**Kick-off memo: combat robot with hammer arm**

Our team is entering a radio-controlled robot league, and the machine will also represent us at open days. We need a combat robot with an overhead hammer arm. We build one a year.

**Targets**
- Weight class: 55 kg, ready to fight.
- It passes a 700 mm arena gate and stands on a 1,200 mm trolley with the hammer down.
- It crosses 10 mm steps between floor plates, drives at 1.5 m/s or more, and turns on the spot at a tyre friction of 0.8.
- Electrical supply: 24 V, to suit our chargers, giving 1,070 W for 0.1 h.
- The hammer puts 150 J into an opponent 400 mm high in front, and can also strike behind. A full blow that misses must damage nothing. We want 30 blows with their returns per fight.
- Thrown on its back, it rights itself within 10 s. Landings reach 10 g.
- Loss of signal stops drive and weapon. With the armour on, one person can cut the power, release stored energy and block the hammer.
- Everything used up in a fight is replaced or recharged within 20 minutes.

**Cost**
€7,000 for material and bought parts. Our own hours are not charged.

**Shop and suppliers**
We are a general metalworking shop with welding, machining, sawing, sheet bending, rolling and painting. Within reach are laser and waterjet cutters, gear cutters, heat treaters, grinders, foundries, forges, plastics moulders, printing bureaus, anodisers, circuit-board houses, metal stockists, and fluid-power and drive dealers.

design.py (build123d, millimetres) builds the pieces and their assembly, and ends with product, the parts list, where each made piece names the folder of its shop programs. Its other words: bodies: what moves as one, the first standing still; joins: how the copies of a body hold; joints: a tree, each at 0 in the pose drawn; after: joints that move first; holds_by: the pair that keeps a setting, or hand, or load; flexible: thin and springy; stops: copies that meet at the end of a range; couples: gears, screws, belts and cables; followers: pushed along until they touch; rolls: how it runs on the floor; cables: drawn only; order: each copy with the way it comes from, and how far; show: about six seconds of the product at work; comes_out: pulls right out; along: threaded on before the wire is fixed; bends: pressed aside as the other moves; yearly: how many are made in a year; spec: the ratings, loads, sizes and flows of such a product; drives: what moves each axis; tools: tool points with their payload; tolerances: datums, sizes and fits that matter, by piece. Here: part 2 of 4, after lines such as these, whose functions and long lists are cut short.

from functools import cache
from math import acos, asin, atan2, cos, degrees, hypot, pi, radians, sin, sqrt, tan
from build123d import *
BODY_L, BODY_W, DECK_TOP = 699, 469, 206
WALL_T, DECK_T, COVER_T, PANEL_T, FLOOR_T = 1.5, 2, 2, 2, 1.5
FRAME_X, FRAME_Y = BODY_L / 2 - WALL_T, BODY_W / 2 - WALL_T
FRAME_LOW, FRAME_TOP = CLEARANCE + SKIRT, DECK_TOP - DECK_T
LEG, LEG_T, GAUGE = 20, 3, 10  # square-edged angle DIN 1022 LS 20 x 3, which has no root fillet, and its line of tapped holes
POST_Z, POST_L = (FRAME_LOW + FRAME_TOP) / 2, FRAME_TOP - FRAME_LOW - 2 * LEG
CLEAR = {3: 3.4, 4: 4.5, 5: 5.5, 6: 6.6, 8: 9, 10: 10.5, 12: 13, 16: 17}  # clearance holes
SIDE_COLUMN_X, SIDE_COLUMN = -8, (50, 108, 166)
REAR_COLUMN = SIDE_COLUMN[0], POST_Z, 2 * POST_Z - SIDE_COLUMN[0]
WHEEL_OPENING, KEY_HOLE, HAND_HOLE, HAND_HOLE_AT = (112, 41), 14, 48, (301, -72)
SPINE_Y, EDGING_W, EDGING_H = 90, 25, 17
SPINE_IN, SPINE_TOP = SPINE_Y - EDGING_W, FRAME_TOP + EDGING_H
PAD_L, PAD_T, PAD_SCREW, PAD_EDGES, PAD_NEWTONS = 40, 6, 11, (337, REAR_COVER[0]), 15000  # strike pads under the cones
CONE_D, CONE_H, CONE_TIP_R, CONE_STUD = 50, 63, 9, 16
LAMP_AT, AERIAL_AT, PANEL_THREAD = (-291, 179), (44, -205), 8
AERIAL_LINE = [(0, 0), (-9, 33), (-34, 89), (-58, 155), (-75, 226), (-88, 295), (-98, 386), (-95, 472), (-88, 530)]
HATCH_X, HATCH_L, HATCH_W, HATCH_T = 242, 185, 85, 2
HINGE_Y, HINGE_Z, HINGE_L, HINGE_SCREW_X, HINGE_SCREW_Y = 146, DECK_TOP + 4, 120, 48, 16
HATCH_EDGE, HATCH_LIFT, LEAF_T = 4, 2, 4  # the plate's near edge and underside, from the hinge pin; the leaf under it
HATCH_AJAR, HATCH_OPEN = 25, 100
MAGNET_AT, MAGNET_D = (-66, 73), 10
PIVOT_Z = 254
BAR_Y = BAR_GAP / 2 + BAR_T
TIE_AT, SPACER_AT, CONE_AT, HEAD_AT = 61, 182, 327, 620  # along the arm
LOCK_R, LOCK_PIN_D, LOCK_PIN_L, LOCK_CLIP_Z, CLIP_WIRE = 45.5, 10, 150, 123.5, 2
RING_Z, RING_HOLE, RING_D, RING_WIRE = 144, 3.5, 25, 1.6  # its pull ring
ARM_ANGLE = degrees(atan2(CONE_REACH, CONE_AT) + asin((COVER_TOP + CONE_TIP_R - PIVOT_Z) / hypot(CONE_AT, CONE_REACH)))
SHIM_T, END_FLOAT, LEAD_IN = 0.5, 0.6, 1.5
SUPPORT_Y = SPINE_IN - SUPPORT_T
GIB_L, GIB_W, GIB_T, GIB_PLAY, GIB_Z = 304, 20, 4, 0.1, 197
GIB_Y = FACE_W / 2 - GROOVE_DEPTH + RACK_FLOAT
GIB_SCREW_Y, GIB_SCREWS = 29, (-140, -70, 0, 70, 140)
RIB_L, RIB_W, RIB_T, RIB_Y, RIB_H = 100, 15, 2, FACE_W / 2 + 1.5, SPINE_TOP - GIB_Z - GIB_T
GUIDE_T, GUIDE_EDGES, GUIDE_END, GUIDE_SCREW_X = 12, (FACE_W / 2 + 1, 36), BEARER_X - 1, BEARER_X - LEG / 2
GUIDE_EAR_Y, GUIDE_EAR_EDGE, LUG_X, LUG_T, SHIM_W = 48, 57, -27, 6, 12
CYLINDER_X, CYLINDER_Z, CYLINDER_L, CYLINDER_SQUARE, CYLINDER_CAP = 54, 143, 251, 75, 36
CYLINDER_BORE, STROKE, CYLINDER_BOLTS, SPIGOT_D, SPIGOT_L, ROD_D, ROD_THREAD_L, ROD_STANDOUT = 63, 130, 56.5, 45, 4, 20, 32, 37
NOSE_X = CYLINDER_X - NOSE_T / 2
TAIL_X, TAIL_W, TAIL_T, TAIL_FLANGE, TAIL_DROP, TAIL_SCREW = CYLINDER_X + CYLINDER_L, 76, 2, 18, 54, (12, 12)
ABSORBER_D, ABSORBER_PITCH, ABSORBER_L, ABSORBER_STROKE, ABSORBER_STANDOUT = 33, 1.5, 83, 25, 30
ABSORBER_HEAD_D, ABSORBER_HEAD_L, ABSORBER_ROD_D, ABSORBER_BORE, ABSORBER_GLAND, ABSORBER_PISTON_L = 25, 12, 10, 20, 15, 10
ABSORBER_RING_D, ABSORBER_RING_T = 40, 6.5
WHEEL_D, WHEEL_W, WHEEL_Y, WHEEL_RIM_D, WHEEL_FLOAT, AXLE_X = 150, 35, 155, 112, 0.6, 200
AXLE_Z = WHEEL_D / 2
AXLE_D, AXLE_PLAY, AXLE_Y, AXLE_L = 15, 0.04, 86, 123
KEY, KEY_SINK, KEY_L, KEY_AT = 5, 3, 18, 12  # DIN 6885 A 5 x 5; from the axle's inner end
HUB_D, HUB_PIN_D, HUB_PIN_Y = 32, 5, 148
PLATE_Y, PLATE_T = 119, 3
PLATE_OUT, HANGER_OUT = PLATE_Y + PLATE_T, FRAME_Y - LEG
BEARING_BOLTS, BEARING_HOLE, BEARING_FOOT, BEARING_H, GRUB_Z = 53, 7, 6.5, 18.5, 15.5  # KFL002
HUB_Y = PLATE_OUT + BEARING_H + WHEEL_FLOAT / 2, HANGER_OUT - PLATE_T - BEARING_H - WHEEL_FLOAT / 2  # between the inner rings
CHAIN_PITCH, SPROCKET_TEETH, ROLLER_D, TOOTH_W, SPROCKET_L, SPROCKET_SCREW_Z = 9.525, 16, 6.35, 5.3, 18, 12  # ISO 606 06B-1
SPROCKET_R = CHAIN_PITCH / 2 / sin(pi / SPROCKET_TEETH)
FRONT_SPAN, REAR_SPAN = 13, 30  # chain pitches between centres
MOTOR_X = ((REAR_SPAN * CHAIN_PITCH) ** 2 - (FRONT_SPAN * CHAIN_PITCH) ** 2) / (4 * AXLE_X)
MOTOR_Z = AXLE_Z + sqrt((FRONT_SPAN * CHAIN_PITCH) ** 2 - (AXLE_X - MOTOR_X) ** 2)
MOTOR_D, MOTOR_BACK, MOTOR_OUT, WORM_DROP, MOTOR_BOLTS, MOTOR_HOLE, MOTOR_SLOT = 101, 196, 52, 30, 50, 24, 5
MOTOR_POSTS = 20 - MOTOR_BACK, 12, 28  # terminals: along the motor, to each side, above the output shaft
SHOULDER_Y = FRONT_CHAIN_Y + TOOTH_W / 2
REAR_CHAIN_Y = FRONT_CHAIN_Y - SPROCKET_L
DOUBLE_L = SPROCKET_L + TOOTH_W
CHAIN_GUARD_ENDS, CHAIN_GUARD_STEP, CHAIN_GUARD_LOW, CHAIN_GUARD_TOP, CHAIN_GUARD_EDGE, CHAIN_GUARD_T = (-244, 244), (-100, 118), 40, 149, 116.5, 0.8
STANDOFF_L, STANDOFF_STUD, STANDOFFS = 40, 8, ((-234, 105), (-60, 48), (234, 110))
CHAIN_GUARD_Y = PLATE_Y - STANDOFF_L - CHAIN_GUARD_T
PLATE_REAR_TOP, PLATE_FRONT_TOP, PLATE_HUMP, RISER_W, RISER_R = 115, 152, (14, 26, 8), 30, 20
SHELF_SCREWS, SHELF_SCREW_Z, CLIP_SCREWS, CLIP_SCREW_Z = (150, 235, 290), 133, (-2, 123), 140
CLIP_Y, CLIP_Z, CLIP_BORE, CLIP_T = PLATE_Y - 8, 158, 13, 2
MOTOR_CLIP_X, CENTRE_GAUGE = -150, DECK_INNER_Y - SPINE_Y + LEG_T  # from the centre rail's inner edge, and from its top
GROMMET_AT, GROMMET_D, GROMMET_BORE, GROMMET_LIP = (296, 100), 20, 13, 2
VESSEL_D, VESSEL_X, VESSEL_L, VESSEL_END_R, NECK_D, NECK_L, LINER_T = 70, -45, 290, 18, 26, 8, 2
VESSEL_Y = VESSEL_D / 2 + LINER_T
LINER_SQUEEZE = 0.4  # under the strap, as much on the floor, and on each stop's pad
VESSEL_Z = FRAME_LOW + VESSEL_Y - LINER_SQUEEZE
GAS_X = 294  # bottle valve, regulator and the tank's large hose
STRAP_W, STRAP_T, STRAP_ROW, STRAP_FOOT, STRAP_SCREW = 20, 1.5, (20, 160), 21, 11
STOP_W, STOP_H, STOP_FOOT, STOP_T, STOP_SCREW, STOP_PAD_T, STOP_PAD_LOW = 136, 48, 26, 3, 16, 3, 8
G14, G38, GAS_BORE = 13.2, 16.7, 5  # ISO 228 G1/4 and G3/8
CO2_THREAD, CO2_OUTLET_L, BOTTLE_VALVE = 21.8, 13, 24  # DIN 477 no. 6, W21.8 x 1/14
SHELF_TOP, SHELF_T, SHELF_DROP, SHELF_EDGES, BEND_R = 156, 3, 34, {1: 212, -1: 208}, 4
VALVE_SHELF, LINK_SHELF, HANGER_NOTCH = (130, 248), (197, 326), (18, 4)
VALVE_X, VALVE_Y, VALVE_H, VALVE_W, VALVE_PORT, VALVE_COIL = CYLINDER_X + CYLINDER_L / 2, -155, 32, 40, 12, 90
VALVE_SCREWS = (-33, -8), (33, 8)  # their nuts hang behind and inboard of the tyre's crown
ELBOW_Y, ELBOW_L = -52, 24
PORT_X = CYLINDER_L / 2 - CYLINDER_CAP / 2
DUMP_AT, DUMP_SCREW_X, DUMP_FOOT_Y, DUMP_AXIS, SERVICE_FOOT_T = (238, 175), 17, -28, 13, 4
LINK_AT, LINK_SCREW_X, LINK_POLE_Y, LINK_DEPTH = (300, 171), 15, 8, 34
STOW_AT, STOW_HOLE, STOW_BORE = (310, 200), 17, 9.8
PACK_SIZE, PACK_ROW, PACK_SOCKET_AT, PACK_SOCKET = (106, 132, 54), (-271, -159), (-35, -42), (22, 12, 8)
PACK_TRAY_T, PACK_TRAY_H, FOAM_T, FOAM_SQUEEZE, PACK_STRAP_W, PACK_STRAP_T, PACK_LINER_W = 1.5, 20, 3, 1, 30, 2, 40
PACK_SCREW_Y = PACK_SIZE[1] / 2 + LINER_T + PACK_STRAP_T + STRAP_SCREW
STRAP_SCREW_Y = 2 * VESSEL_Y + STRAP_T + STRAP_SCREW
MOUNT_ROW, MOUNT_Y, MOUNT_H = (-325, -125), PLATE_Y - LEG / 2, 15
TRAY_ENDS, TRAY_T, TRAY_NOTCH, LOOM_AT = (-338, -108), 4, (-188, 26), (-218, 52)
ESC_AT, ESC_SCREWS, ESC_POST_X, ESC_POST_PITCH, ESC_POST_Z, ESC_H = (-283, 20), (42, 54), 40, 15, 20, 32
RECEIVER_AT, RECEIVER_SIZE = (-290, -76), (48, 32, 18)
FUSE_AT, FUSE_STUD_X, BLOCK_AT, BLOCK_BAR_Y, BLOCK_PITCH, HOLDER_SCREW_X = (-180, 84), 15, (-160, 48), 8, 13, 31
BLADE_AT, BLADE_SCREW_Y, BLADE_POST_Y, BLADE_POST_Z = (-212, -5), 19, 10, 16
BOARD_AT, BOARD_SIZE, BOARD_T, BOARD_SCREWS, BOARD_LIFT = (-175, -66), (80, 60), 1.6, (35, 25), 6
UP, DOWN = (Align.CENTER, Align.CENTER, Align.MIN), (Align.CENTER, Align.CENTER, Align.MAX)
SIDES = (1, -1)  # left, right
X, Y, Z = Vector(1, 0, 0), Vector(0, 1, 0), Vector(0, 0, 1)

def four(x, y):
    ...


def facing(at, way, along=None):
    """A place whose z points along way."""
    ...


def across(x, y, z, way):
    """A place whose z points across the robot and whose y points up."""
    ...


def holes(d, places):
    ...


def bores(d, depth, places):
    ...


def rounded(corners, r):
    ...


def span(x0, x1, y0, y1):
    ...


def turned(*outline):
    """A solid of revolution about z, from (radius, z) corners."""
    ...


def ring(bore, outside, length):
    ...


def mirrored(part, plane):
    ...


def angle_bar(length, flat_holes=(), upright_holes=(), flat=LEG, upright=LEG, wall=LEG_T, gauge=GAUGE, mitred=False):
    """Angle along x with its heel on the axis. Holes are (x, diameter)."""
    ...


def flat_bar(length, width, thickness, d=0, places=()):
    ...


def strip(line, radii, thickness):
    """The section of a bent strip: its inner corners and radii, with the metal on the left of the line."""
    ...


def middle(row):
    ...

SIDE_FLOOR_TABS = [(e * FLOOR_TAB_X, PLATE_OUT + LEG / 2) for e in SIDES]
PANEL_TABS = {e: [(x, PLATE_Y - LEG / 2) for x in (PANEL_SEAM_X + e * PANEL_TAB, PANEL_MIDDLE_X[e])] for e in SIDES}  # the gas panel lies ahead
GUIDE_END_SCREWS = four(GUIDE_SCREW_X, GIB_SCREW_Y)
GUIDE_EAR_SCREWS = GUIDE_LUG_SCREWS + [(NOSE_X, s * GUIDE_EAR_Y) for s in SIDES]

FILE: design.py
def make_rack_guide():
    """The left one; turned over, it is the right one. Rack, yoke and the absorbers' heads run between the two."""
    inner, outer = GUIDE_EDGES
    ear = (-24, outer), (-9, GUIDE_EAR_EDGE), (9, GUIDE_EAR_EDGE), (18, GUIDE_EAR_Y)  # the waist between the two ears keeps the guide from twisting
    ears = [(LUG_X + run, y) for run, y in ear] + [(NOSE_X - run, y) for run, y in reversed(ear)]
    with BuildPart() as guide:
        with BuildSketch():
            add(rounded([(-GUIDE_END, inner), (GUIDE_END, inner), (GUIDE_END, outer), *ears[::-1], (-GUIDE_END, outer)], 6))
            holes(CLEAR[6], [(x, y) for x, y in GUIDE_END_SCREWS + GUIDE_EAR_SCREWS if y > 0])
            holes(6, [(x, GIB_SCREW_Y) for x in GIB_SCREWS])
        extrude(amount=GUIDE_T)
    return guide.part


def make_nose_shim():
    """Lies on the nose plate under both guides, as thick as their shim washers, and takes the mesh's separating force."""
    return flat_bar(SHIM_W, 2 * GUIDE_EAR_EDGE, SHIM_T, CLEAR[6], [(0, s * GUIDE_EAR_Y) for s in SIDES])


def make_gib():
    return flat_bar(GIB_L, GIB_W, GIB_T, CLEAR[6], [(x, GIB_SCREW_Y - GIB_Y - GIB_W / 2) for x in GIB_SCREWS])


RIB_X = middle(GIB_SCREWS[-2:])


def make_cover_rib():
    """Stands on a gib, close beside the rack, and holds the cover off the teeth."""
    return angle_bar(RIB_L, [(x - RIB_X, CLEAR[6]) for x in GIB_SCREWS[-2:]], flat=RIB_W, upright=RIB_H, wall=RIB_T, gauge=GIB_SCREW_Y - RIB_Y)


def bent_angle(width, flange, drop, thickness, radius=BEND_R):
    """The flange lies under z = 0 toward +y, the web hangs from y = 0."""
    with BuildPart() as bracket:
        with BuildSketch(Plane.YZ):
            add(strip([(thickness, -drop), (thickness, -thickness), (flange, -thickness)], radius, thickness))
        extrude(amount=width / 2, both=True)
    return bracket.part


TAIL_AXIS_DROP = SPINE_TOP - PAD_T - CYLINDER_Z


def make_tail_bracket():
    """Relieved for the rear spigot of ISO 15552."""
    with BuildPart() as bracket:
        add(bent_angle(TAIL_W, TAIL_FLANGE, TAIL_DROP, TAIL_T, radius=TAIL_T))
        bores(CLEAR[6], TAIL_T, [(s * TAIL_SCREW[1], TAIL_SCREW[0], 0) for s in SIDES])
        bores(CLEAR[8] + 1, TAIL_T, [facing((s * CYLINDER_BOLTS / 2, 0, CYLINDER_BOLTS / 2 - TAIL_AXIS_DROP), -Y) for s in SIDES])
        bores(SPIGOT_D + 3, TAIL_T, [facing((0, 0, -TAIL_AXIS_DROP), -Y)])
    return bracket.part


# ================================================================ wheel drive, shelves and trays
def make_axle():
    """Pinned to its wheel, whose hub lies between the bearings' inner rings and so locates it both ways."""
    with BuildPart() as axle:
        Cylinder((AXLE_D - AXLE_PLAY) / 2, AXLE_L, align=UP)
        chamfer(axle.edges().filter_by(GeomType.CIRCLE), 0.8)
        with BuildSketch(Plane.XZ.offset(KEY_SINK - AXLE_D / 2)):
            with Locations((0, KEY_AT)):
                SlotOverall(KEY_L, KEY, rotation=90)
        extrude(amount=-KEY, mode=Mode.SUBTRACT)
        bores(HUB_PIN_D, AXLE_D, [facing((0, AXLE_D / 2, HUB_PIN_Y - AXLE_Y), Y)])
    return axle.part


def make_chain_guard_left():
    """Its web parts the chains from vessels and battery leads, and its flange from the leads above. The tray covers the low rear end."""
    with BuildPart() as guard_sheet:
        add(bent_angle(CHAIN_GUARD_ENDS[1] - CHAIN_GUARD_ENDS[0], CHAIN_GUARD_EDGE - CHAIN_GUARD_Y, CHAIN_GUARD_TOP - CHAIN_GUARD_LOW, CHAIN_GUARD_T))
        with BuildSketch(Plane.XZ):
            Polygon(*span(CHAIN_GUARD_ENDS[0], CHAIN_GUARD_STEP[0], CHAIN_GUARD_STEP[1] - CHAIN_GUARD_TOP, 0), align=None)
        extrude(amount=-STANDOFF_L, mode=Mode.SUBTRACT)
        bores(CLEAR[6], CHAIN_GUARD_T, [facing((x, 0, z - CHAIN_GUARD_TOP), -Y) for x, z in STANDOFFS])
    return guard_sheet.part


def make_chain_guard_right():
    return mirrored(make_chain_guard_left(), Plane.XZ)


def shelf(ends, side, top_holes):
    """Screwed to the outside of a drive plate, over the front wheel. Holes are (x, y, diameter) in the robot."""
    with BuildPart() as bracket:
        add(bent_angle(ends[1] - ends[0], SHELF_EDGES[side] - PLATE_OUT, SHELF_DROP, SHELF_T))
        bores(CLEAR[6], SHELF_T, [facing((side * (x - middle(ends)), 0, SHELF_SCREW_Z - SHELF_TOP), -Y) for x in SHELF_SCREWS if ends[0] < x < ends[1]])
        for x, y, d in top_holes:
            bores(d, SHELF_T, [(side * (x - middle(ends)), side * y - PLATE_OUT, 0)])
    return bracket.part


VALVE_FIXING = [(VALVE_X + x, VALVE_Y + y) for x, y in VALVE_SCREWS]
DUMP_FIXING = [(DUMP_AT[0] + s * DUMP_SCREW_X, DUMP_AT[1] + DUMP_FOOT_Y) for s in SIDES]
LINK_FIXING = [(LINK_AT[0] + s * LINK_SCREW_X, LINK_AT[1]) for s in SIDES]
LINK_BODY = 16, 34


def make_valve_shelf():
    return shelf(VALVE_SHELF, -1, [(x, y, CLEAR[4]) for x, y in VALVE_FIXING])


def make_link_shelf():
    with BuildPart() as bracket:
        add(shelf(LINK_SHELF, 1, [(x, y, CLEAR[4]) for x, y in DUMP_FIXING + LINK_FIXING] + [(*STOW_AT, STOW_HOLE)]))
        with BuildSketch():
            with Locations((LINK_AT[0] - middle(LINK_SHELF), LINK_AT[1] - PLATE_OUT)):
                RectangleRounded(LINK_BODY[0] + 1, LINK_BODY[1] + 1, 1.5)
            with Locations((LINK_SHELF[0] - middle(LINK_SHELF), SHELF_EDGES[1] - PLATE_OUT)):
                Rectangle(*HANGER_NOTCH, align=(Align.MIN, Align.MAX))
        extrude(amount=-SHELF_T, mode=Mode.SUBTRACT)
    return bracket.part


def hat_strap(width, thickness, inside, height, crown_r, screw_y):
    """Feet on z = 0; inside and height are those of what it holds down."""
    leg, toe = inside / 2, inside / 2 + thickness + STRAP_FOOT
    with BuildPart() as strap:
        with BuildSketch(Plane.YZ):
            add(strip([(-toe, 0), (-leg, 0), (-leg, height), (leg, height), (leg, 0), (toe, 0)], [2 * thickness, crown_r, crown_r, 2 * thickness], thickness))
        extrude(amount=width / 2, both=True)
        bores(CLEAR[6] + 1, thickness, [(0, s * screw_y, thickness) for s in SIDES])
    return strap.part


VESSEL_STRAP = 4 * VESSEL_Y, 2 * (VESSEL_Y - LINER_SQUEEZE), VESSEL_Y
PACK_CORNER = 3
PACK_STRAP = PACK_SIZE[1] + 2 * LINER_T, PACK_SIZE[2] + FOAM_T - FOAM_SQUEEZE + LINER_T, PACK_CORNER + LINER_T
PACK_TRAY = PACK_SIZE[0] + 0.4, PACK_STRAP[0] + 2 * (PACK_STRAP_T + STRAP_FOOT)


def make_vessel_strap():
    return hat_strap(STRAP_W, STRAP_T, *VESSEL_STRAP, STRAP_SCREW_Y)


def neck_slots(axis, way, mode=Mode.ADD):
    """From the height of the vessels' axes out through the edge."""
    with Locations(*[(s * VESSEL_Y, axis + way * STOP_H / 2) for s in SIDES]):
        SlotCenterToCenter(STOP_H, NECK_D + 2, rotation=90, mode=mode)


def make_vessel_stop():
    """One at each end of bottle and tank, whose necks lie in its slots."""
    with BuildPart() as stop:
        add(bent_angle(STOP_W, STOP_FOOT, STOP_H, STOP_T))
        bores(CLEAR[6] + 1, STOP_T, [(s * VESSEL_Y, STOP_SCREW, 0) for s in SIDES])
        with BuildSketch(Plane.XZ):
            neck_slots(FRAME_LOW - VESSEL_Z, -1)
        extrude(amount=-STOP_T, mode=Mode.SUBTRACT)
    return stop.part


def make_stop_pad():
    with BuildPart() as pad:
        with BuildSketch():
            Polygon(*span(-STOP_W / 2, STOP_W / 2, STOP_PAD_LOW, STOP_H), align=None)
            neck_slots(VESSEL_Z - FRAME_LOW, 1, Mode.SUBTRACT)
        extrude(amount=STOP_PAD_T)
    return pad.part


def make_battery_strap():
    return hat_strap(PACK_STRAP_W, PACK_STRAP_T, *PACK_STRAP, PACK_SCREW_Y)


def make_battery_tray():
    half = PACK_TRAY[0] / 2
    with BuildPart() as tray:
        with BuildSketch(Plane.XZ):
            add(strip([(half, PACK_TRAY_H), (half, PACK_TRAY_T), (-half, PACK_TRAY_T), (-half, PACK_TRAY_H)], PACK_TRAY_T, PACK_TRAY_T))
        extrude(amount=PACK_TRAY[1] / 2, both=True)
        bores(CLEAR[6], PACK_TRAY_T, [(0, s * PACK_SCREW_Y, PACK_TRAY_T) for s in SIDES])
    return tray.part


def make_battery_pad():
    with BuildPart() as pad:
        with BuildSketch():
            RectangleRounded(PACK_SIZE[0] - 4, PACK_SIZE[1] - 4, 10)
        extrude(amount=FOAM_T)
    return pad.part


MOUNTS = [(x, s * MOUNT_Y) for x in MOUNT_ROW for s in SIDES]
TRAY_FIXING = ([(ESC_AT[0] + x, ESC_AT[1] + y) for x, y in four(*ESC_SCREWS)] + [(x + s * HOLDER_SCREW_X, y) for x, y in (FUSE_AT, BLOCK_AT) for s in SIDES]
               + [(BLADE_AT[0], BLADE_AT[1] + s * BLADE_SCREW_Y) for s in SIDES])
BOARD_FIXING = [(BOARD_AT[0] + x, BOARD_AT[1] + y) for x, y in four(*BOARD_SCREWS)]


def make_electronics_tray():
    """The notch lets the yoke and the rod's end through, and the large hole takes the grommet of the four battery leads."""
    side = [(TRAY_ENDS[0], PLATE_Y), (TRAY_ENDS[1], PLATE_Y), (TRAY_ENDS[1], TRAY_NOTCH[1]), TRAY_NOTCH]
    with BuildPart() as tray:
        with BuildSketch():
            add(rounded([(x, -y) for x, y in side] + side[::-1], 6))
            holes(CLEAR[6], MOUNTS)
            holes(CLEAR[4], TRAY_FIXING)
            holes(CLEAR[3], BOARD_FIXING)
            holes(GROMMET_D, [LOOM_AT])
        extrude(amount=TRAY_T)
    return tray.part


def make_valve_board():
    with BuildPart() as board:
        with BuildSketch():
            Rectangle(*BOARD_SIZE)
            holes(3.2, four(*BOARD_SCREWS))
        extrude(amount=BOARD_T)
    return board.part


# ================================================================ standard parts
HEXAGON = {3: 5.5, 4: 7, 5: 8, 6: 10, 8: 13, 12: 18, 16: 24}
WASHER_T, SERRATED_T = 1.6, 0.8


def shank(d, length):
    return turned((0, 0), (d / 2, 0), (d / 2, 0.1 * d - length), (0.4 * d, -length), (0, -length))


def socket(d, top, depth):
    with BuildSketch(Plane.XY.offset(top), mode=Mode.PRIVATE) as key:
        RegularPolygon(d / 2, 6, major_radius=False)
    extrude(key.sketch, amount=-depth, mode=Mode.SUBTRACT)


@cache
def pan_screw(d, length):
    r, h = {3: (2.8, 2.4), 4: (4, 3.1), 6: (6, 4.6)}[d]
    with BuildPart() as screw:
        add([shank(d, length), turned((0, 0), (r, 0), (r, 0.45 * h), (0.86 * r, 0.78 * h), (0.6 * r, h), (0, h))])
        with Locations((0, 0, h)), PolarLocations(0, 2, angular_range=180):
            Box(d, d / 5, h / 2, align=DOWN, mode=Mode.SUBTRACT)
    return screw.part


@cache
def cap_screw(d, length):
    r = {4: 3.5, 6: 5, 8: 6.5, 12: 9, 16: 12}[d]
    with BuildPart() as screw:
        add([shank(d, length), turned((0, 0), (r, 0), (r, 0.9 * d), (0.9 * r, d), (0, d))])
        socket(0.8 * d, d, 0.55 * d)
    return screw.part


@cache
def button_screw(d, length):
    r, h = {5: 4.75, 6: 5.25}[d], 0.55 * d
    with BuildPart() as screw:
        add([shank(d, length), turned((0, 0), (r, 0), (r, 0.15 * h), (0.8 * r, 0.6 * h), (0.45 * r, h), (0, h))])
        socket(d - 2, h, 0.6 * h)
    return screw.part


@cache
def hex_bolt(d, length):
    with BuildPart() as bolt:
        with BuildSketch():
            RegularPolygon(HEXAGON[d] / 2, 6, major_radius=False)
        extrude(amount={6: 4, 8: 5.3, 12: 7.5}[d])
        add(shank(d, length))
    return bolt.part


def cup_square_bolt(length):
    with BuildPart() as bolt:
        add([shank(6, length), turned((0, 0), (7.1, 0), (7.1, 0.7), (5.5, 2.3), (3, 3.3), (0, 3.6))])
        Box(6.4, 6.4, 2.8, align=DOWN)
    return bolt.part


@cache
def set_screw(d, length):
    with BuildPart() as screw:
        add(shank(d, length))
        socket(d / 2, 0, d / 2)
    return screw.part


@cache
def nut(d, height, collar=0):
    with BuildPart() as body:
        with BuildSketch():
            RegularPolygon(HEXAGON[d] / 2, 6, major_radius=False)
        extrude(amount=height)
        if collar:
            Cylinder(0.45 * HEXAGON[d], collar, align=UP)
        Cylinder(d / 2, 4 * d, mode=Mode.SUBTRACT)
    return body.part


def lock_nut(d):
    return nut(d, *{3: (2.4, 4), 4: (3.2, 5), 5: (4.7, 6.2), 6: (5.2, 7), 8: (6.8, 9.2), 12: (10.8, 14.4)}[d])


def make_standoff():
    with BuildPart() as standoff:
        with BuildSketch():
            RegularPolygon(HEXAGON[6] / 2, 6, major_radius=False)
        extrude(amount=STANDOFF_L)
        add(shank(6, STANDOFF_STUD))
        bores(6, 12, [(0, 0, STANDOFF_L)])
    return standoff.part


def spring_pin(d, length):
    with BuildPart() as pin:
        add(turned((0.3 * d, 0), (0.42 * d, 0), (d / 2, 1.2), (d / 2, length - 1.2), (0.42 * d, length), (0.3 * d, length)))
        Box(d, 0.4, length, align=(Align.MIN, Align.CENTER, Align.MIN), mode=Mode.SUBTRACT)
    return pin.part


@cache
def dowel(d, length):
    return turned((0, 0), (0.4 * d, 0), (d / 2, 0.1 * d), (d / 2, length - 0.1 * d), (0.4 * d, length), (0, length))


def make_cone():
    """Parabolic buffer on a steel plate with an M8 stud."""
    r, blend = CONE_D / 2, radians(38)
    shoulder = CONE_TIP_R * cos(blend), CONE_H - CONE_TIP_R * (1 - sin(blend))
    with BuildPart() as cone:
        with BuildSketch(Plane.XZ):
            with BuildLine():
                Polyline((0, CONE_H), (0, -CONE_STUD), (4, -CONE_STUD), (4, 0), (r, 0), (r, 11), (r - 1, 12), (r - 1, 14), (r - 0.3, 15))
                TangentArc((r - 0.3, 15), shoulder, tangent=(-0.12, 1))
                RadiusArc(shoulder, (0, CONE_H), -CONE_TIP_R)
            make_face()
        revolve(axis=Axis.Z)
    return cone.part


def make_lamp():
    r = PANEL_THREAD / 2
    with BuildPart() as lamp:
        add(turned((0, -18), (r, -18), (r, 0), (6, 0), (5.5, 2.5), (0, 2.5)))
        with Locations((0, 0, 2.5)):
            Sphere(3.5)
    return lamp.part


def make_aerial_base():
    r = PANEL_THREAD / 2
    return turned((0, -14), (r, -14), (r, 0), (5, 0), (5, 1), (1.25, 1), (1.25, -10), (0, -10))


def aerial(outside, bore, start):
    """A length of the whip's curve, from the fraction start to its tip."""
    with BuildLine(Plane.XZ) as curve:
        Spline((0, 1), *AERIAL_LINE[1:], tangents=((0, 1), (0.14, 1)))
    path = curve.edge().trim(start, 1)
    with BuildPart() as whip:
        with BuildSketch(Plane(path @ 0, z_dir=path % 0)):
            Circle(outside / 2)
            if bore:
                Circle(bore / 2, mode=Mode.SUBTRACT)
        sweep(path=path)
        if not start:
            with Locations((0, 0, 1)):
                Cylinder(outside / 2, 11, align=DOWN)
    return whip.part


def make_aerial_whip():
    return aerial(2.5, 0, 0)


def make_aerial_sleeve():
    return aerial(5, 2.55, 0.06)


def make_hinge_fixed():
    """Pin along x. The lug stops the hatch when it is open."""
    drop, top, lean = DECK_TOP - HINGE_Z, HATCH_LIFT + HATCH_T, radians(HATCH_OPEN)
    stop = [(s * cos(lean) - top * sin(lean), s * sin(lean) + top * cos(lean)) for s in (1, 8)]
    with BuildPart() as leaf:
        with BuildSketch(Plane.YZ):
            Polygon(*span(-HINGE_SCREW_Y - 8, 0, drop, drop + 2), align=None)
            Circle(3.5)
        extrude(amount=HINGE_L / 2, both=True)
        Cylinder(3.8, HINGE_L / 2 + 0.2, rotation=(0, 90, 0), mode=Mode.SUBTRACT)
        Cylinder(1.5, HINGE_L, rotation=(0, 90, 0))
        with BuildSketch(Plane.YZ):
            Polygon((stop[0][0], drop + 2), *stop, (-9, stop[1][1]), (-9, drop + 2), align=None)
        extrude(amount=8, both=True)
        bores(CLEAR[4], 2, [(s * HINGE_SCREW_X, -HINGE_SCREW_Y, drop + 2) for s in SIDES])
    return leaf.part


def make_hinge_moving():
    with BuildPart() as leaf:
        with BuildSketch(Plane.YZ):
            Polygon(*span(HATCH_EDGE, HINGE_SCREW_Y + 8, HATCH_LIFT - LEAF_T, HATCH_LIFT), align=None)
        extrude(amount=HINGE_L / 2, both=True)
        with BuildSketch(Plane.YZ):
            Polygon(*span(0, HATCH_EDGE, -1, HATCH_LIFT), align=None)
            Circle(3.5)
            holes(3.04, [(0, 0)])
        extrude(amount=HINGE_L / 4, both=True)
        bores(4, LEAF_T, [(s * HINGE_SCREW_X, HINGE_SCREW_Y, HATCH_LIFT) for s in SIDES])
    return leaf.part


def make_magnet():
    h = HINGE_Z + HATCH_LIFT - FRAME_TOP
    return turned((2, 0), (MAGNET_D / 2, 0), (MAGNET_D / 2, -h), (0, -h), (0, -6), (2, -6))


def make_eye_bolt():
    with BuildPart() as bolt:
        add([shank(4, 14), turned((0, 0), (5, 0), (4, 3), (0, 3))])
        with Locations(across(0, 0, 8, 1)):
            Torus(5.5, 1.5)
    return bolt.part

def make_lock_clip():
    """R-clip: the straight leg lies along x, and the bowed one springs over the pin."""
    r, bow = CLIP_WIRE / 2, (LOCK_PIN_D + CLIP_WIRE) / 2
    heel, toe = [(s * bow * cos(radians(40)), bow * sin(radians(40))) for s in SIDES]
    with BuildLine() as wire:
        Line((-12, 0), (18, 0))
        ThreePointArc((18, 0), (22.5, 4.5), (18, 9))
        Spline((18, 9), (8, 3.2), heel, tangents=((-1, 0), (-sin(radians(40)), cos(radians(40)))))
        ThreePointArc(heel, (0, bow), toe)
        JernArc(toe, (-sin(radians(40)), -cos(radians(40))), 2.5, -80)
    with BuildPart() as clip:
        with BuildSketch(Plane.YZ.offset(-12)):
            Circle(r)
        sweep(path=wire.line)
    return clip.part


def make_lock_ring():
    with BuildPart() as split_ring:
        Torus((RING_D - RING_WIRE) / 2, RING_WIRE / 2)
    return split_ring.part


def keyed_bore(length):
    Cylinder(AXLE_D / 2, length, align=UP, mode=Mode.SUBTRACT)
    Box(KEY, AXLE_D / 2 + KEY - KEY_SINK + 0.3, length, align=(Align.CENTER, Align.MIN, Align.MIN), mode=Mode.SUBTRACT)


def make_key():
    with BuildPart() as key:
        with BuildSketch(Plane.XZ.offset(KEY_SINK - AXLE_D / 2)):
            SlotOverall(KEY_L, KEY, rotation=90)
        extrude(amount=-KEY)
    return key.part


def make_wheel_centre():
    rim, web, hub = WHEEL_RIM_D / 2, (WHEEL_W - 6) / 2, HUB_D / 2
    inner, outer, bore, nose = HUB_Y[0] - WHEEL_Y, HUB_Y[1] - WHEEL_Y, AXLE_D / 2, 10.5
    with BuildPart() as centre:
        add(turned((bore + 0.5, inner), (nose, inner), (hub, inner + 1), (hub, 0), (hub + 2, web), (rim - 5, web), (rim - 3, 0), (rim, 0), (rim, WHEEL_W), (rim - 3, WHEEL_W),
                   (rim - 5, WHEEL_W - web), (hub + 2, WHEEL_W - web), (hub, WHEEL_W), (nose, outer), (bore + 0.5, outer), (bore, outer - 0.5), (bore, inner + 0.5)))
        with PolarLocations(35, 6):
            Cylinder(10, WHEEL_W, align=UP, mode=Mode.SUBTRACT)
        bores(HUB_PIN_D, HUB_D, [facing((0, hub, HUB_PIN_Y - WHEEL_Y), Y)])
    return centre.part


def make_tyre():
    with BuildPart() as tyre:
        add(ring(WHEEL_RIM_D, WHEEL_D, WHEEL_W))
        fillet(tyre.edges().filter_by(GeomType.CIRCLE).sort_by(SortBy.RADIUS)[-2:], 6)
    return tyre.part


def bearing_race(play):
    return [(11 + play, 0.5), (11 + play, 3 - play), (14 + play, 3 - play), (14 + play, 10 + play), (11 + play, 10 + play), (11 + play, BEARING_H)]


def make_bearing_housing():
    with BuildPart() as housing:
        with BuildSketch():
            with Locations(*[(s * BEARING_BOLTS / 2, 0) for s in SIDES]):
                Circle(7)
            Polygon((-29.5, -6.3), (-9, -17), (9, -17), (29.5, -6.3), (29.5, 6.3), (9, 17), (-9, 17), (-29.5, 6.3), align=None)
        extrude(amount=BEARING_FOOT)
        Cylinder(18, 13, align=UP)
        add(turned((0, -1), (11.05, -1), *bearing_race(0.05), (0, BEARING_H)), mode=Mode.SUBTRACT)
        bores(BEARING_HOLE, BEARING_FOOT, [(s * BEARING_BOLTS / 2, 0, BEARING_FOOT) for s in SIDES])
    return housing.part


def make_bearing_ring():
    with BuildPart() as inner:
        add(turned((AXLE_D / 2, 0.5), *bearing_race(0), (AXLE_D / 2, BEARING_H)))
        bores(4, 11, [facing((0, 11, GRUB_Z), Y)])
    return inner.part


def sprocket_body(length, rows):
    seat = ROLLER_D / 2 + 0.05
    with BuildPart() as sprocket:
        with BuildSketch(*[Plane.XY.offset(z) for z in rows]):
            Circle(SPROCKET_R + 2)
            with PolarLocations(SPROCKET_R, SPROCKET_TEETH):
                Circle(seat, mode=Mode.SUBTRACT)
                Polygon((-1.6, -2.8), (2.2, -4.6), (2.2, 4.6), (-1.6, 2.8), align=None, mode=Mode.SUBTRACT)
        extrude(amount=TOOTH_W)
        Cylinder(16, length, align=UP)
        keyed_bore(length)
        bores(5, 10, [facing((0, 16, SPROCKET_SCREW_Z), Y)])
    return sprocket.part


def make_sprocket():
    return sprocket_body(SPROCKET_L, [0])


def make_motor_sprocket():
    return sprocket_body(DOUBLE_L, [0, SPROCKET_L])


def chain(pitches, axle_x):
    """Drawn from the motor's sprocket to the axle's, with a roller in each gap."""
    slope, step, half = atan2(AXLE_Z - MOTOR_Z, axle_x - MOTOR_X), 2 * pi / SPROCKET_TEETH, SPROCKET_TEETH // 2

    def roller(s):
        far, s = divmod(s, pitches + half)
        turn = max(s - pitches, 0) * step
        u, v = min(s, pitches) * CHAIN_PITCH + SPROCKET_R * sin(turn), SPROCKET_R * cos(turn)
        return Vector((pitches * CHAIN_PITCH - u, -v) if far else (u, v)).rotate(Axis.Z, degrees(slope))

    rollers = [roller(k + slope / step % 1) for k in range(2 * (pitches + half))]
    normals = [(b - a).normalized().cross(Z) for a, b in zip(rollers[-1:] + rollers, rollers[1:] + rollers[:1])]

    def rim(side):
        waists = [(a + b) / 2 + (m + n).normalized() * 3 * side for a, b, m, n in zip(rollers, rollers[1:] + rollers[:1], normals, normals[1:] + normals[:1])]
        with BuildSketch(mode=Mode.PRIVATE) as outline:
            with BuildLine():
                for k, (centre, normal) in enumerate(zip(rollers, normals)):
                    ThreePointArc(waists[k - 1], centre + normal * 4.1 * side, waists[k])
            make_face()
        return outline.sketch

    with BuildSketch() as plates:
        add(rim(-1))
        add(rim(1), mode=Mode.SUBTRACT)
    with BuildPart() as loop:
        extrude(plates.sketch, amount=6, both=True)
        extrude(plates.sketch, amount=TOOTH_W / 2 + 0.2, both=True, mode=Mode.SUBTRACT)
        with Locations(*rollers):
            Cylinder(ROLLER_D / 2, TOOTH_W + 2)
    return loop.part


def make_front_chain():
    return chain(FRONT_SPAN, AXLE_X)


def make_rear_chain():
    return chain(REAR_SPAN, -AXLE_X)


def make_gearmotor_left():
    """The mounting face is on y = 0, round the output shaft."""
    with BuildPart() as motor:
        with BuildSketch(Plane.XZ):
            RectangleRounded(MOTOR_BOLTS + 16, MOTOR_BOLTS + 16, 8)
        extrude(amount=-20)
        with Locations(facing((0, 18, 0), Y)):
            Cylinder(36, 64, align=UP)
        with Locations(facing((0, MOTOR_OUT, -WORM_DROP), -X)):
            r = MOTOR_D / 2
            add(turned((0, -36), (18, -36), (23, -31), (23, 30), (r, 42), (r, 54), (r - 1, 54), (r - 1, MOTOR_BACK - 34), (r, MOTOR_BACK - 34), (r, MOTOR_BACK - 8), (r - 5, MOTOR_BACK - 3), (16, MOTOR_BACK - 3), (15, MOTOR_BACK), (0, MOTOR_BACK)))
        with Locations(*[(MOTOR_POSTS[0], MOTOR_OUT + s * MOTOR_POSTS[1], MOTOR_POSTS[2]) for s in SIDES]):
            Cylinder(4, 14, align=DOWN)
        bores(20.1, 60, [facing((0, 0, 0), -Y)])
        with Locations(facing((0, 30, 0), Y)):
            Cylinder(28.05, 16.1, mode=Mode.SUBTRACT)
        bores(6, 14, [facing((x, 0, z), -Y) for x, z in four(MOTOR_BOLTS / 2, MOTOR_BOLTS / 2)])
    return motor.part


def make_gearmotor_right():
    return mirrored(make_gearmotor_left(), Plane.XZ)


def make_motor_shaft():
    """The gearmotor's output, with its worm wheel and key."""
    shoulder = PLATE_OUT - SHOULDER_Y
    end, r = shoulder + DOUBLE_L, (AXLE_D - AXLE_PLAY) / 2
    with BuildPart() as shaft:
        add(turned((0, -59), (10, -59), (10, -38), (28, -38), (28, -22), (10, -22), (10, shoulder), (r, shoulder), (r, end - 0.5), (r - 0.5, end), (0, end)))
        with Locations((0, AXLE_D / 2 - KEY_SINK, shoulder + DOUBLE_L / 2)):
            Box(KEY, KEY, DOUBLE_L - 3, align=(Align.CENTER, Align.MIN, Align.CENTER))
    return shaft.part


PISTON_L = CYLINDER_L - 2 * CYLINDER_CAP - STROKE
CYLINDER_SCREWS = four(CYLINDER_BOLTS / 2, CYLINDER_BOLTS / 2)


def make_cylinder():
    """The rod leaves along -z from the face on z = 0; the ports look along -x."""
    with BuildPart() as barrel:
        with BuildSketch(Plane.XY, Plane.XY.offset(CYLINDER_L - CYLINDER_CAP)):
            RectangleRounded(CYLINDER_SQUARE, CYLINDER_SQUARE, 8)
        extrude(amount=CYLINDER_CAP)
        add(turned((0, -28), (14, -28), (15, -SPIGOT_L), (SPIGOT_D / 2, -SPIGOT_L), (SPIGOT_D / 2, 1), (34, 1), (34, CYLINDER_L - 1),
                   (SPIGOT_D / 2, CYLINDER_L - 1), (SPIGOT_D / 2, CYLINDER_L + SPIGOT_L), (0, CYLINDER_L + SPIGOT_L)))
        with Locations(*CYLINDER_SCREWS):
            Cylinder(4, CYLINDER_L, align=UP)
        bores(CYLINDER_BORE, STROKE + PISTON_L, [(0, 0, CYLINDER_L - CYLINDER_CAP)])
        bores(ROD_D + 0.1, 2 * CYLINDER_CAP, [(0, 0, CYLINDER_CAP)])
        bores(8, 18, [facing((x, y, z), Z * way) for x, y in CYLINDER_SCREWS for z, way in ((0, -1), (CYLINDER_L, 1))])
        for s in SIDES:
            bores(G38, 18, [facing((-CYLINDER_SQUARE / 2, 0, CYLINDER_L / 2 + s * PORT_X), -X)])
            bores(10, CYLINDER_CAP / 2, [facing((-22, 0, CYLINDER_L / 2 + s * PORT_X), Z * s)])
    return barrel.part


def make_piston_rod():
    """The rod's shoulder is on z = 0; ISO 15552 thread M16 x 1.5."""
    piston, r = ROD_STANDOUT + CYLINDER_CAP + STROKE, CYLINDER_BORE / 2 - 0.05
    return turned((0, -ROD_THREAD_L), (7, -ROD_THREAD_L), (8, 1 - ROD_THREAD_L), (8, 0), (ROD_D / 2, 0), (ROD_D / 2, piston), (r, piston), (r, piston + PISTON_L), (0, piston + PISTON_L))


def make_shock_absorber():
    """Threaded M33 x 1.5 from end to end. The rod leaves along -z from the face on z = 0."""
    r, rod, bore, floor = ABSORBER_D / 2, ABSORBER_ROD_D / 2 + 0.05, ABSORBER_BORE / 2, ABSORBER_GLAND + ABSORBER_PISTON_L + ABSORBER_STROKE
    return turned((rod, 0), (r - 1, 0), (r, 1), (r, ABSORBER_L - 1), (r - 1, ABSORBER_L), (0, ABSORBER_L), (0, floor), (bore, floor), (bore, ABSORBER_GLAND), (rod, ABSORBER_GLAND))


def make_absorber_rod():
    """The face of its hardened head is on z = 0."""
    head, rod, r, piston = ABSORBER_HEAD_D / 2, ABSORBER_ROD_D / 2, ABSORBER_BORE / 2 - 0.05, ABSORBER_STANDOUT + ABSORBER_STROKE + ABSORBER_GLAND
    return turned((0, 0), (head - 1, 0), (head, 1), (head, ABSORBER_HEAD_L), (rod, ABSORBER_HEAD_L), (rod, piston), (r, piston), (r, piston + ABSORBER_PISTON_L), (0, piston + ABSORBER_PISTON_L))


def make_absorber_ring():
    """Slotted for a hook spanner."""
    with BuildPart() as lock_ring:
        add(ring(ABSORBER_D, ABSORBER_RING_D, ABSORBER_RING_T))
        with PolarLocations(ABSORBER_RING_D / 2, 4, start_angle=45):
            Box(3, 5, ABSORBER_RING_T, align=UP, mode=Mode.SUBTRACT)
    return lock_ring.part


def make_elbow():
    """G3/8 stem along -z, push-in mouth along x."""
    lift = -ELBOW_Y - CYLINDER_SQUARE / 2
    with BuildPart() as elbow:
        with BuildSketch():
            RegularPolygon(9.5, 6, major_radius=False)
        extrude(amount=5)
        add(turned((0, -9), (G38 / 2, -9), (G38 / 2, 0), (8, 0), (8, lift + 8), (0, lift + 8)))
        with Locations(facing((0, 0, lift), X)):
            Cylinder(8.5, ELBOW_L, align=UP)
        bores(8, lift + 9, [(0, 0, lift)])
        bores(8, ELBOW_L, [facing((ELBOW_L, 0, lift), X)])
    return elbow.part


def make_bottle():
    """Along z, with its valve; the spindle, with a socket for the key, looks along x and the outlet along -x."""
    r, valve, face, neck = VESSEL_D / 2, GAS_X - VESSEL_X, BOTTLE_VALVE / 2, NECK_D / 2
    with BuildPart() as bottle:
        Cylinder(r, VESSEL_L, align=UP)
        fillet(bottle.edges().filter_by(GeomType.CIRCLE).sort_by(Axis.Z)[-1], VESSEL_END_R)
        fillet(bottle.edges().filter_by(GeomType.CIRCLE).sort_by(Axis.Z)[0], 8)
        add(turned((0, VESSEL_L), (neck, VESSEL_L), (neck, VESSEL_L + 18), (10, VESSEL_L + 18), (10, valve), (0, valve)))
        with Locations((0, 0, valve)):
            Box(BOTTLE_VALVE, 28, 28)
            with Locations((0, 0, 14)):  # burst disc
                Cylinder(6, 6, align=UP)
        with Locations(facing((face, 0, valve), X)):
            add(turned((0, 0), (10, 0), (10, 14), (6, 14), (6, 16), (9, 16), (9, 28), (7.5, 28), (4, 24.5), (0, 24.5)))
        with BuildSketch(Plane.YZ.offset(face + 28)), Locations((0, valve)):
            RegularPolygon(4, 6, major_radius=False)
        extrude(amount=-10, mode=Mode.SUBTRACT)
        with Locations(facing((-face, 0, valve), -X)):
            Cylinder(CO2_THREAD / 2, CO2_OUTLET_L, align=UP)
        add(turned((0, 6), (r - 8, 6), (r - 4, 10), (r - 4, VESSEL_L - 18), (r - 14, VESSEL_L - 6), (3, VESSEL_L - 6), (3, valve), (0, valve)), mode=Mode.SUBTRACT)
        bores(4, face + CO2_OUTLET_L + 2, [facing((-face - CO2_OUTLET_L, 0, valve), -X)])
    return bottle.part


REGULATOR_Y = VESSEL_Y - BOTTLE_VALVE / 2 - CO2_OUTLET_L
UNION_THREAD_L, REGULATOR_D, REGULATOR_OUT, REGULATOR_RISE, REGULATOR_MOUTH = 10, 28, 22, 33, 46


def make_regulator():
    """Its nipple seats on the bottle's outlet at z = 0, under the union nut, so that it can be set upright. The outlet looks along z."""
    with BuildPart() as regulator:
        with BuildSketch(Plane.XY.offset(-UNION_THREAD_L)):
            RegularPolygon(15, 6, major_radius=False)
        extrude(amount=UNION_THREAD_L + 6)
        bores(CO2_THREAD, UNION_THREAD_L, [(0, 0, 0)])
        Cylinder(6, REGULATOR_OUT, align=UP)
        with Locations(facing((0, 0, REGULATOR_OUT), Y)):
            r = REGULATOR_D / 2
            add(turned((0, -32), (5, -32), (5, -27), (10, -27), (r, -14), (r, REGULATOR_RISE + 9), (0, REGULATOR_RISE + 9)))
        with Locations((0, REGULATOR_RISE, REGULATOR_OUT)):
            Cylinder(6.5, REGULATOR_MOUTH - REGULATOR_OUT, align=UP)
        bores(GAS_BORE - 1, REGULATOR_OUT, [(0, 0, REGULATOR_OUT)])
        bores(GAS_BORE, REGULATOR_RISE + 6, [facing((0, REGULATOR_RISE + 3, REGULATOR_OUT), Y)])
        bores(GAS_BORE - 1, REGULATOR_MOUTH - REGULATOR_OUT, [(0, REGULATOR_RISE, REGULATOR_MOUTH)])
    return regulator.part


def make_buffer_tank():
    r = VESSEL_D / 2
    with BuildPart() as tank:
        Cylinder(r, VESSEL_L, align=UP)
        fillet(tank.edges().filter_by(GeomType.CIRCLE), VESSEL_END_R)
        with BuildPart(mode=Mode.SUBTRACT) as room:
            with Locations((0, 0, 2)):
                Cylinder(r - 2, VESSEL_L - 4, align=UP)
            fillet(room.edges().filter_by(GeomType.CIRCLE), VESSEL_END_R - 2)
        with Locations((0, 0, -NECK_L), (0, 0, VESSEL_L + NECK_L - 12)):
            Cylinder(NECK_D / 2, 12, align=UP)
        bores(G38, 12, [(0, 0, VESSEL_L + NECK_L)])
        bores(G14, 12, [facing((0, 0, -NECK_L), -Z)])
    return tank.part


TEE_X, TEE_FEED, TEE_END, TEE_MOUTH = VESSEL_X + VESSEL_L + NECK_L, 16, 51, 22


def make_tank_tee():
    """Stem along -z, the dump valve's hose along z; the regulator's hose and the solenoid valve's along -x."""
    branch = GAS_X - TEE_X
    with BuildPart() as tee:
        add(turned((0, -9), (G38 / 2, -9), (G38 / 2, 0), (11, 0), (11, 8), (9.5, 8), (9.5, TEE_END), (0, TEE_END)))
        for r, z in ((9.4, branch), (6.5, TEE_FEED)):
            with Locations(facing((0, 0, z), -X)):
                Cylinder(r, TEE_MOUTH, align=UP)
        bores(9, branch + 15, [facing((0, 0, -9), -Z)])
        bores(8, TEE_MOUTH, [facing((-TEE_MOUTH, 0, branch), -X)])
        bores(GAS_BORE - 1, TEE_MOUTH, [facing((-TEE_MOUTH, 0, TEE_FEED), -X), (0, 0, TEE_END)])
    return tee.part


def make_relief_valve():
    return turned((0, -9), (G14 / 2, -9), (G14 / 2, 0), (10, 0), (10, 8), (8, 8), (8, 30), (4, 30), (4, 36), (0, 36))


VALVE_MOUTH, VALVE_INLET, VALVE_PLUG = VALVE_W / 2 + 18, (24, -VALVE_W / 2 - 22), (-11, VALVE_W / 2 + 8)


def make_solenoid_valve():
    """5/3, exhaust centre. Working ports look along +y, the inlet elbow and the silencers along -y."""
    mid = VALVE_H / 2
    with BuildPart() as valve:
        Box(94, VALVE_W, VALVE_H, align=UP)
        with Locations((0, 0, mid)):
            Box(150, 30, 26)
            with Locations(*[(s * VALVE_COIL, 0) for s in SIDES]):
                Box(30, VALVE_W - 4, 24)
                with Locations((0, VALVE_PLUG[1] - 1)):
                    Box(-2 * VALVE_PLUG[0], 18, 22)
        with Locations(*[facing((s * VALVE_PORT, 0, mid), Y) for s in SIDES]):
            Cylinder(8.5, VALVE_MOUTH, align=UP)
        with Locations(*[facing((s * 2 * VALVE_PORT, 0, mid), -Y) for s in SIDES]):
            Cylinder(9, VALVE_W / 2 + 10, align=UP)
        with Locations(facing((0, 0, mid), -Y)):
            Cylinder(9, 9 - VALVE_INLET[1], align=UP)
        with Locations(facing((0, VALVE_INLET[1], mid), X)):
            Cylinder(9.5, VALVE_INLET[0], align=UP)
        bores(CLEAR[4], VALVE_H, [(x, y, VALVE_H) for x, y in VALVE_SCREWS])
    return valve.part


DUMP_TOP, DUMP_MOUTH, GAUGE_AT = 2 * DUMP_AXIS, 42, (-33, -9)


def make_dump_valve():
    """Ball valve along y on a foot, with a gauge on its inlet. Two pegs stop the lever, which sweeps inside the hatch's opening."""
    with BuildPart() as valve:
        with Locations((0, DUMP_FOOT_Y, 0)):
            Box(2 * DUMP_SCREW_X + 10, 18, SERVICE_FOOT_T, align=UP)
        Box(22, 40, DUMP_TOP, align=UP)
        with Locations(facing((0, -DUMP_MOUTH, DUMP_AXIS), Y)):
            Cylinder(6.5, DUMP_MOUTH + 30, align=UP)
        with Locations((9, -6.5, DUMP_TOP), (-6.5, 9, DUMP_TOP)):
            Cylinder(1.5, 4, align=UP)
        with Locations(facing((0, GAUGE_AT[1], DUMP_TOP - 7), -X)):
            Cylinder(4, -GAUGE_AT[0], align=UP)
        with Locations((*GAUGE_AT, DUMP_TOP - 14)):
            add(turned((0, 0), (11.5, 0), (11.5, 14), (10, 14), (10, 13), (0, 13)))
        bores(6.06, 8, [(0, 0, DUMP_TOP)])
        with Locations((0, 0, DUMP_TOP - DUMP_AXIS)):
            Sphere(7.05, mode=Mode.SUBTRACT)
        bores(GAS_BORE, DUMP_MOUTH + 30, [facing((0, -DUMP_MOUTH, DUMP_AXIS), -Y)])
        bores(CLEAR[4], SERVICE_FOOT_T, [(s * DUMP_SCREW_X, DUMP_FOOT_Y, SERVICE_FOOT_T) for s in SIDES])
    return valve.part


def make_dump_lever():
    with BuildPart() as lever:
        with BuildSketch(Plane.XY.offset(DUMP_TOP + 0.5)):
            with Locations((16, 0)):
                SlotCenterToCenter(32, 10)
        extrude(amount=4)
        with Locations((0, 0, DUMP_AXIS)):
            Sphere(7)
            Cylinder(3, DUMP_AXIS + 1, align=UP)
            Cylinder(GAS_BORE / 2, 16, rotation=(0, 90, 0), mode=Mode.SUBTRACT)
    return lever.part


def make_link_socket():
    with BuildPart() as socket_body:
        with BuildSketch():
            RectangleRounded(2 * LINK_SCREW_X + 10, LINK_BODY[1] + 2, 4)
        extrude(amount=SERVICE_FOOT_T)
        with BuildSketch():
            RectangleRounded(*LINK_BODY, 2)
        extrude(amount=-LINK_DEPTH)
        bores(8.05, 22, [(0, s * LINK_POLE_Y, 4) for s in SIDES])
        bores(CLEAR[4], 4, [(s * LINK_SCREW_X, 0, 4) for s in SIDES])
    return socket_body.part


def make_link():
    with BuildPart() as link:
        with BuildSketch(Plane.YZ):
            with Locations((0, 23)):
                RectangleRounded(LINK_BODY[1], 38, 4)
            with Locations((0, 29)):
                RectangleRounded(LINK_BODY[1] - 10, 16, 6, mode=Mode.SUBTRACT)
        extrude(amount=7, both=True)
        with Locations(*[(0, s * LINK_POLE_Y, 4) for s in SIDES]):
            Cylinder(4, 20, align=DOWN)
    return link.part


def make_battery():
    """Twenty C cells, four by five, in shrink sleeve, with the plug of their leads on top."""
    with BuildPart() as pack:
        with BuildSketch():
            RectangleRounded(*PACK_SIZE[:2], 13)
        extrude(amount=PACK_SIZE[2])
        fillet(pack.faces().sort_by(Axis.Z)[-1].edges(), PACK_CORNER)
        with Locations((*PACK_SOCKET_AT, PACK_SIZE[2])):
            Box(*PACK_SOCKET, align=UP)
    return pack.part


def make_battery_liner():
    """Lies between pack and strap, over the top and down both sides."""
    half, top = PACK_SIZE[1] / 2, PACK_SIZE[2]
    with BuildPart() as liner:
        with BuildSketch(Plane.YZ):
            add(strip([(-half, 5), (-half, top), (half, top), (half, 5)], PACK_CORNER, LINER_T))
        extrude(amount=PACK_LINER_W / 2, both=True)
    return liner.part


ESC_POSTS = [(ESC_POST_X, (k - 2.5) * ESC_POST_PITCH) for k in range(6)]  # right motor, minus, plus, left motor
ESC_INPUTS = [(-16, -40), (-6, -40)]


def make_controller():
    with BuildPart() as case:
        with BuildSketch():
            RectangleRounded(2 * ESC_SCREWS[0] + 16, 2 * ESC_SCREWS[1] + 12, 4)
            holes(CLEAR[4], four(*ESC_SCREWS))
        extrude(amount=3)
        with Locations((-11, 0, 0)):
            Box(76, 94, ESC_H, align=UP)
            with Locations((0, 7, ESC_H)), GridLocations(0, 9, 1, 8):
                Box(76, 5, 8, align=DOWN, mode=Mode.SUBTRACT)
        with Locations((ESC_POST_X, 0, 0)):
            Box(16, 92, ESC_POST_Z - 5, align=UP)
        with Locations(*ESC_POSTS):
            Cylinder(4, ESC_POST_Z, align=UP)
    return case.part


def make_receiver():
    with BuildPart() as case:
        Box(*RECEIVER_SIZE, align=UP)
        fillet(case.edges().filter_by(Axis.Z), 2)
    return case.part


def holder_base():
    with BuildSketch(mode=Mode.PRIVATE) as base:
        RectangleRounded(2 * HOLDER_SCREW_X + 10, 28, 4)
        holes(CLEAR[4], [(s * HOLDER_SCREW_X, 0) for s in SIDES])
    return base.sketch


HOLDER_H, FUSE_STUD_Z, BLOCK_POST_Z = 8, 17, 17
BLOCK_POSTS = [(k - 1.5) * BLOCK_PITCH for k in range(4)]


def make_fuse_holder():
    with BuildPart() as holder:
        extrude(holder_base(), amount=3)
        with Locations(*[(s * FUSE_STUD_X, 0) for s in SIDES]):
            Box(14, 22, HOLDER_H, align=UP)
            Cylinder(2.5, FUSE_STUD_Z, align=UP)
    return holder.part


def make_fuse():
    with BuildPart() as fuse:
        with BuildSketch():
            RectangleRounded(2 * FUSE_STUD_X + 12, 12, 2)
            holes(5.4, [(s * FUSE_STUD_X, 0) for s in SIDES])
        extrude(amount=1)
        Box(14, 13, 7)
    return fuse.part


BLADE, BLADE_SINK, BLADE_BODY = (3.8, 11, 16), 8, (12, 26, 13)  # ISO 8820-3 mini blade


def make_board_fuse_holder():
    with BuildPart() as holder:
        with BuildSketch():
            RectangleRounded(BLADE_BODY[0], 2 * BLADE_SCREW_Y + 10, 4)
            holes(CLEAR[4], [(0, s * BLADE_SCREW_Y) for s in SIDES])
        extrude(amount=3)
        Box(*BLADE_BODY, align=UP)
        with Locations(*[(0, s * BLADE_POST_Y) for s in SIDES]):
            Cylinder(2, BLADE_POST_Z, align=UP)
        with Locations((0, 0, BLADE_BODY[2] - BLADE_SINK)):
            Box(*BLADE, align=UP, mode=Mode.SUBTRACT)
    return holder.part


def make_board_fuse():
    with BuildPart() as fuse:
        Box(*BLADE, align=UP)
    return fuse.part


def make_distribution_block():
    with BuildPart() as block:
        extrude(holder_base(), amount=3)
        Box(52, 3, BLOCK_POST_Z, align=UP)
        with Locations(*[(0, s * BLOCK_BAR_Y) for s in SIDES]):
            Box(50, 10, BLOCK_POST_Z - 4, align=UP)
            with Locations(*[(x, 0) for x in BLOCK_POSTS]):
                Cylinder(4, BLOCK_POST_Z, align=UP)
    return block.part


def make_rubber_mount():
    return turned((0, -10), (3, -10), (3, 0), (10, 0), (10, 2), (9, MOUNT_H / 2), (10, MOUNT_H - 2), (10, MOUNT_H), (3, MOUNT_H), (3, MOUNT_H - 8), (0, MOUNT_H - 8))


def grommet(inside, hole, plate=PLATE_T):
    bore, neck, rim, top = inside / 2, hole / 2, hole / 2 + 1.5, plate + GROMMET_LIP
    return turned((bore, -GROMMET_LIP), (rim - 1, -GROMMET_LIP), (rim, 0), (neck, 0), (neck, plate), (rim, plate), (rim - 1, top), (bore, top))


def make_floor_plug():
    with BuildPart() as plug:
        add(grommet(HAND_HOLE - 6, HAND_HOLE, PANEL_T))
        Cylinder(HAND_HOLE / 2 - 2, GROMMET_LIP, align=DOWN)
    return plug.part


def make_cable_clip():
    """P-clip: its tongue lies on z = 0, round the screw."""
    with BuildPart() as clip:
        with BuildSketch(Plane.YZ):
            Polygon(*span(-7, CLIP_Z - CLIP_SCREW_Z, 0, CLIP_T), align=None)
            with Locations((CLIP_Z - CLIP_SCREW_Z, PLATE_Y - CLIP_Y)):
                Circle(PLATE_Y - CLIP_Y)
                Circle(CLIP_BORE / 2, mode=Mode.SUBTRACT)
        extrude(amount=6, both=True)
        bores(CLEAR[6], CLIP_T, [(0, 0, CLIP_T)])
    return clip.part


# ================================================================ places
ARM = across(0, 0, PIVOT_Z, -1) * Rot(0, 0, ARM_ANGLE)  # x along the arm, y to its upper edge, z to the right
HEAD = ARM * Pos(HEAD_AT, 0, 0) * Rot(-90, 0, 0)
HINGE = Pos(HATCH_X, HINGE_Y, HINGE_Z)
HATCH = HINGE * Rot(HATCH_AJAR, 0, 0)
CORNERS = [(1, 1), (-1, 1), (1, -1), (-1, -1)]  # (front or rear, side)
WHEELS = dict(zip(("left front wheel", "left rear wheel", "right front wheel", "right rear wheel"), CORNERS))
RAILS = {1: "left", -1: "right"}
POSTS = {(1, 1): "Corner post A-1", (-1, -1): "Corner post A-2", (1, -1): "Corner post B-1", (-1, 1): "Corner post B-2"}
NUMBER = {1: 1, -1: 2}  # front or left is the first copy


def on_top(points, z):
    return [Pos(x, y, z) for x, y in points]


def underneath(points, z):
    return [facing((x, y, z), -Z) for x, y in points]


def on_bars(points, out=BAR_Y, sides=SIDES):
    return [ARM * facing((x, y, -s * out), Z * -s) for s in sides for x, y in points]


def on_sides(points, y, z=0, way=1):
    return [across(x, s * y, z + h, s * way) for s in SIDES for x, h in points]


def on_ends(points, x):
    return [facing((s * x, y, z), X * s) for s in SIDES for y, z in points]


def keyed(x, y, z, way):
    """For what turns with a shaft: keys and set screws look down."""
    return across(x, y, z, way) * Rot(0, 0, 180)


def on_axles(y, way=1, place=keyed):
    return [place(e * AXLE_X, s * y, AXLE_Z, s * way) for e, s in CORNERS]


def upright(e, s, x, y, z):
    """For an angle that stands in a corner, its flat leg along the side wall."""
    return facing((e * x, s * y, z), Y * -s, Z * e * s)


def radial(places, r, z):
    return [place * facing((0, r, z), Y) for place in places]


def along_x(x, y, z, way=1):
    return facing((x, y, z), X * way, Y * way)


BEARINGS = on_axles(PLATE_OUT) + [place * Rot(0, 0, 90) for place in on_axles(HANGER_OUT - PLATE_T, -1)]  # the outer ones stand inboard of their hangers, out of the wall's reach
AXLES = on_axles(AXLE_Y)
AXLE_SPROCKETS = [keyed(AXLE_X, s * SHOULDER_Y, AXLE_Z, -s) if e > 0 else keyed(-AXLE_X, s * (REAR_CHAIN_Y - TOOTH_W / 2), AXLE_Z, s) for e, s in CORNERS]
MOTOR_SPROCKETS = [keyed(MOTOR_X, s * SHOULDER_Y, MOTOR_Z, -s) for s in SIDES]
SPROCKETS = AXLE_SPROCKETS + MOTOR_SPROCKETS
MOTOR_SCREWS = [(MOTOR_X + x, MOTOR_Z + z) for x, z in four(MOTOR_BOLTS / 2, MOTOR_BOLTS / 2)]
MOTOR_CLIP_Z = FRAME_TOP - CENTRE_GAUGE
CLIPS = on_sides([(x, CLIP_SCREW_Z) for x in CLIP_SCREWS], PLATE_Y, way=-1) + [keyed(MOTOR_CLIP_X, s * SPINE_Y, MOTOR_CLIP_Z, s) for s in SIDES]
SHELF_ROWS = {s: [x for x in SHELF_SCREWS if ends[0] < x < ends[1]] for s, ends in zip(SIDES, (LINK_SHELF, VALVE_SHELF))}
TABS = on_top(MOUNTS, PLATE_REAR_TOP - LEG_T) + on_top([(x, s * y) for x, y in SIDE_FLOOR_TABS + PANEL_TABS[1] + PANEL_TABS[-1] for s in SIDES], FRAME_LOW)
UPRIGHTS = [facing((SIDE_COLUMN_X, s * FRAME_Y, POST_Z), Y * -s, Z) for s in SIDES] + [facing((-FRAME_X, 0, POST_Z), X, Z)]
UPRIGHT_COLUMNS = list(zip(UPRIGHTS, (SIDE_COLUMN, SIDE_COLUMN, REAR_COLUMN)))
UPRIGHT_LUGS = [place * Pos(z - POST_Z, 0, LEG_T) * Rot(0, 0, turn) for place, column in UPRIGHT_COLUMNS for z, turn in zip(column[::2], (0, 180))]
LOCK_PIN_TIP = SHELF_TOP + GROMMET_LIP + CLIP_WIRE / 2 - LOCK_CLIP_Z
BOSSES = on_sides([(0, PIVOT_Z)], SUPPORT_Y, way=-1)
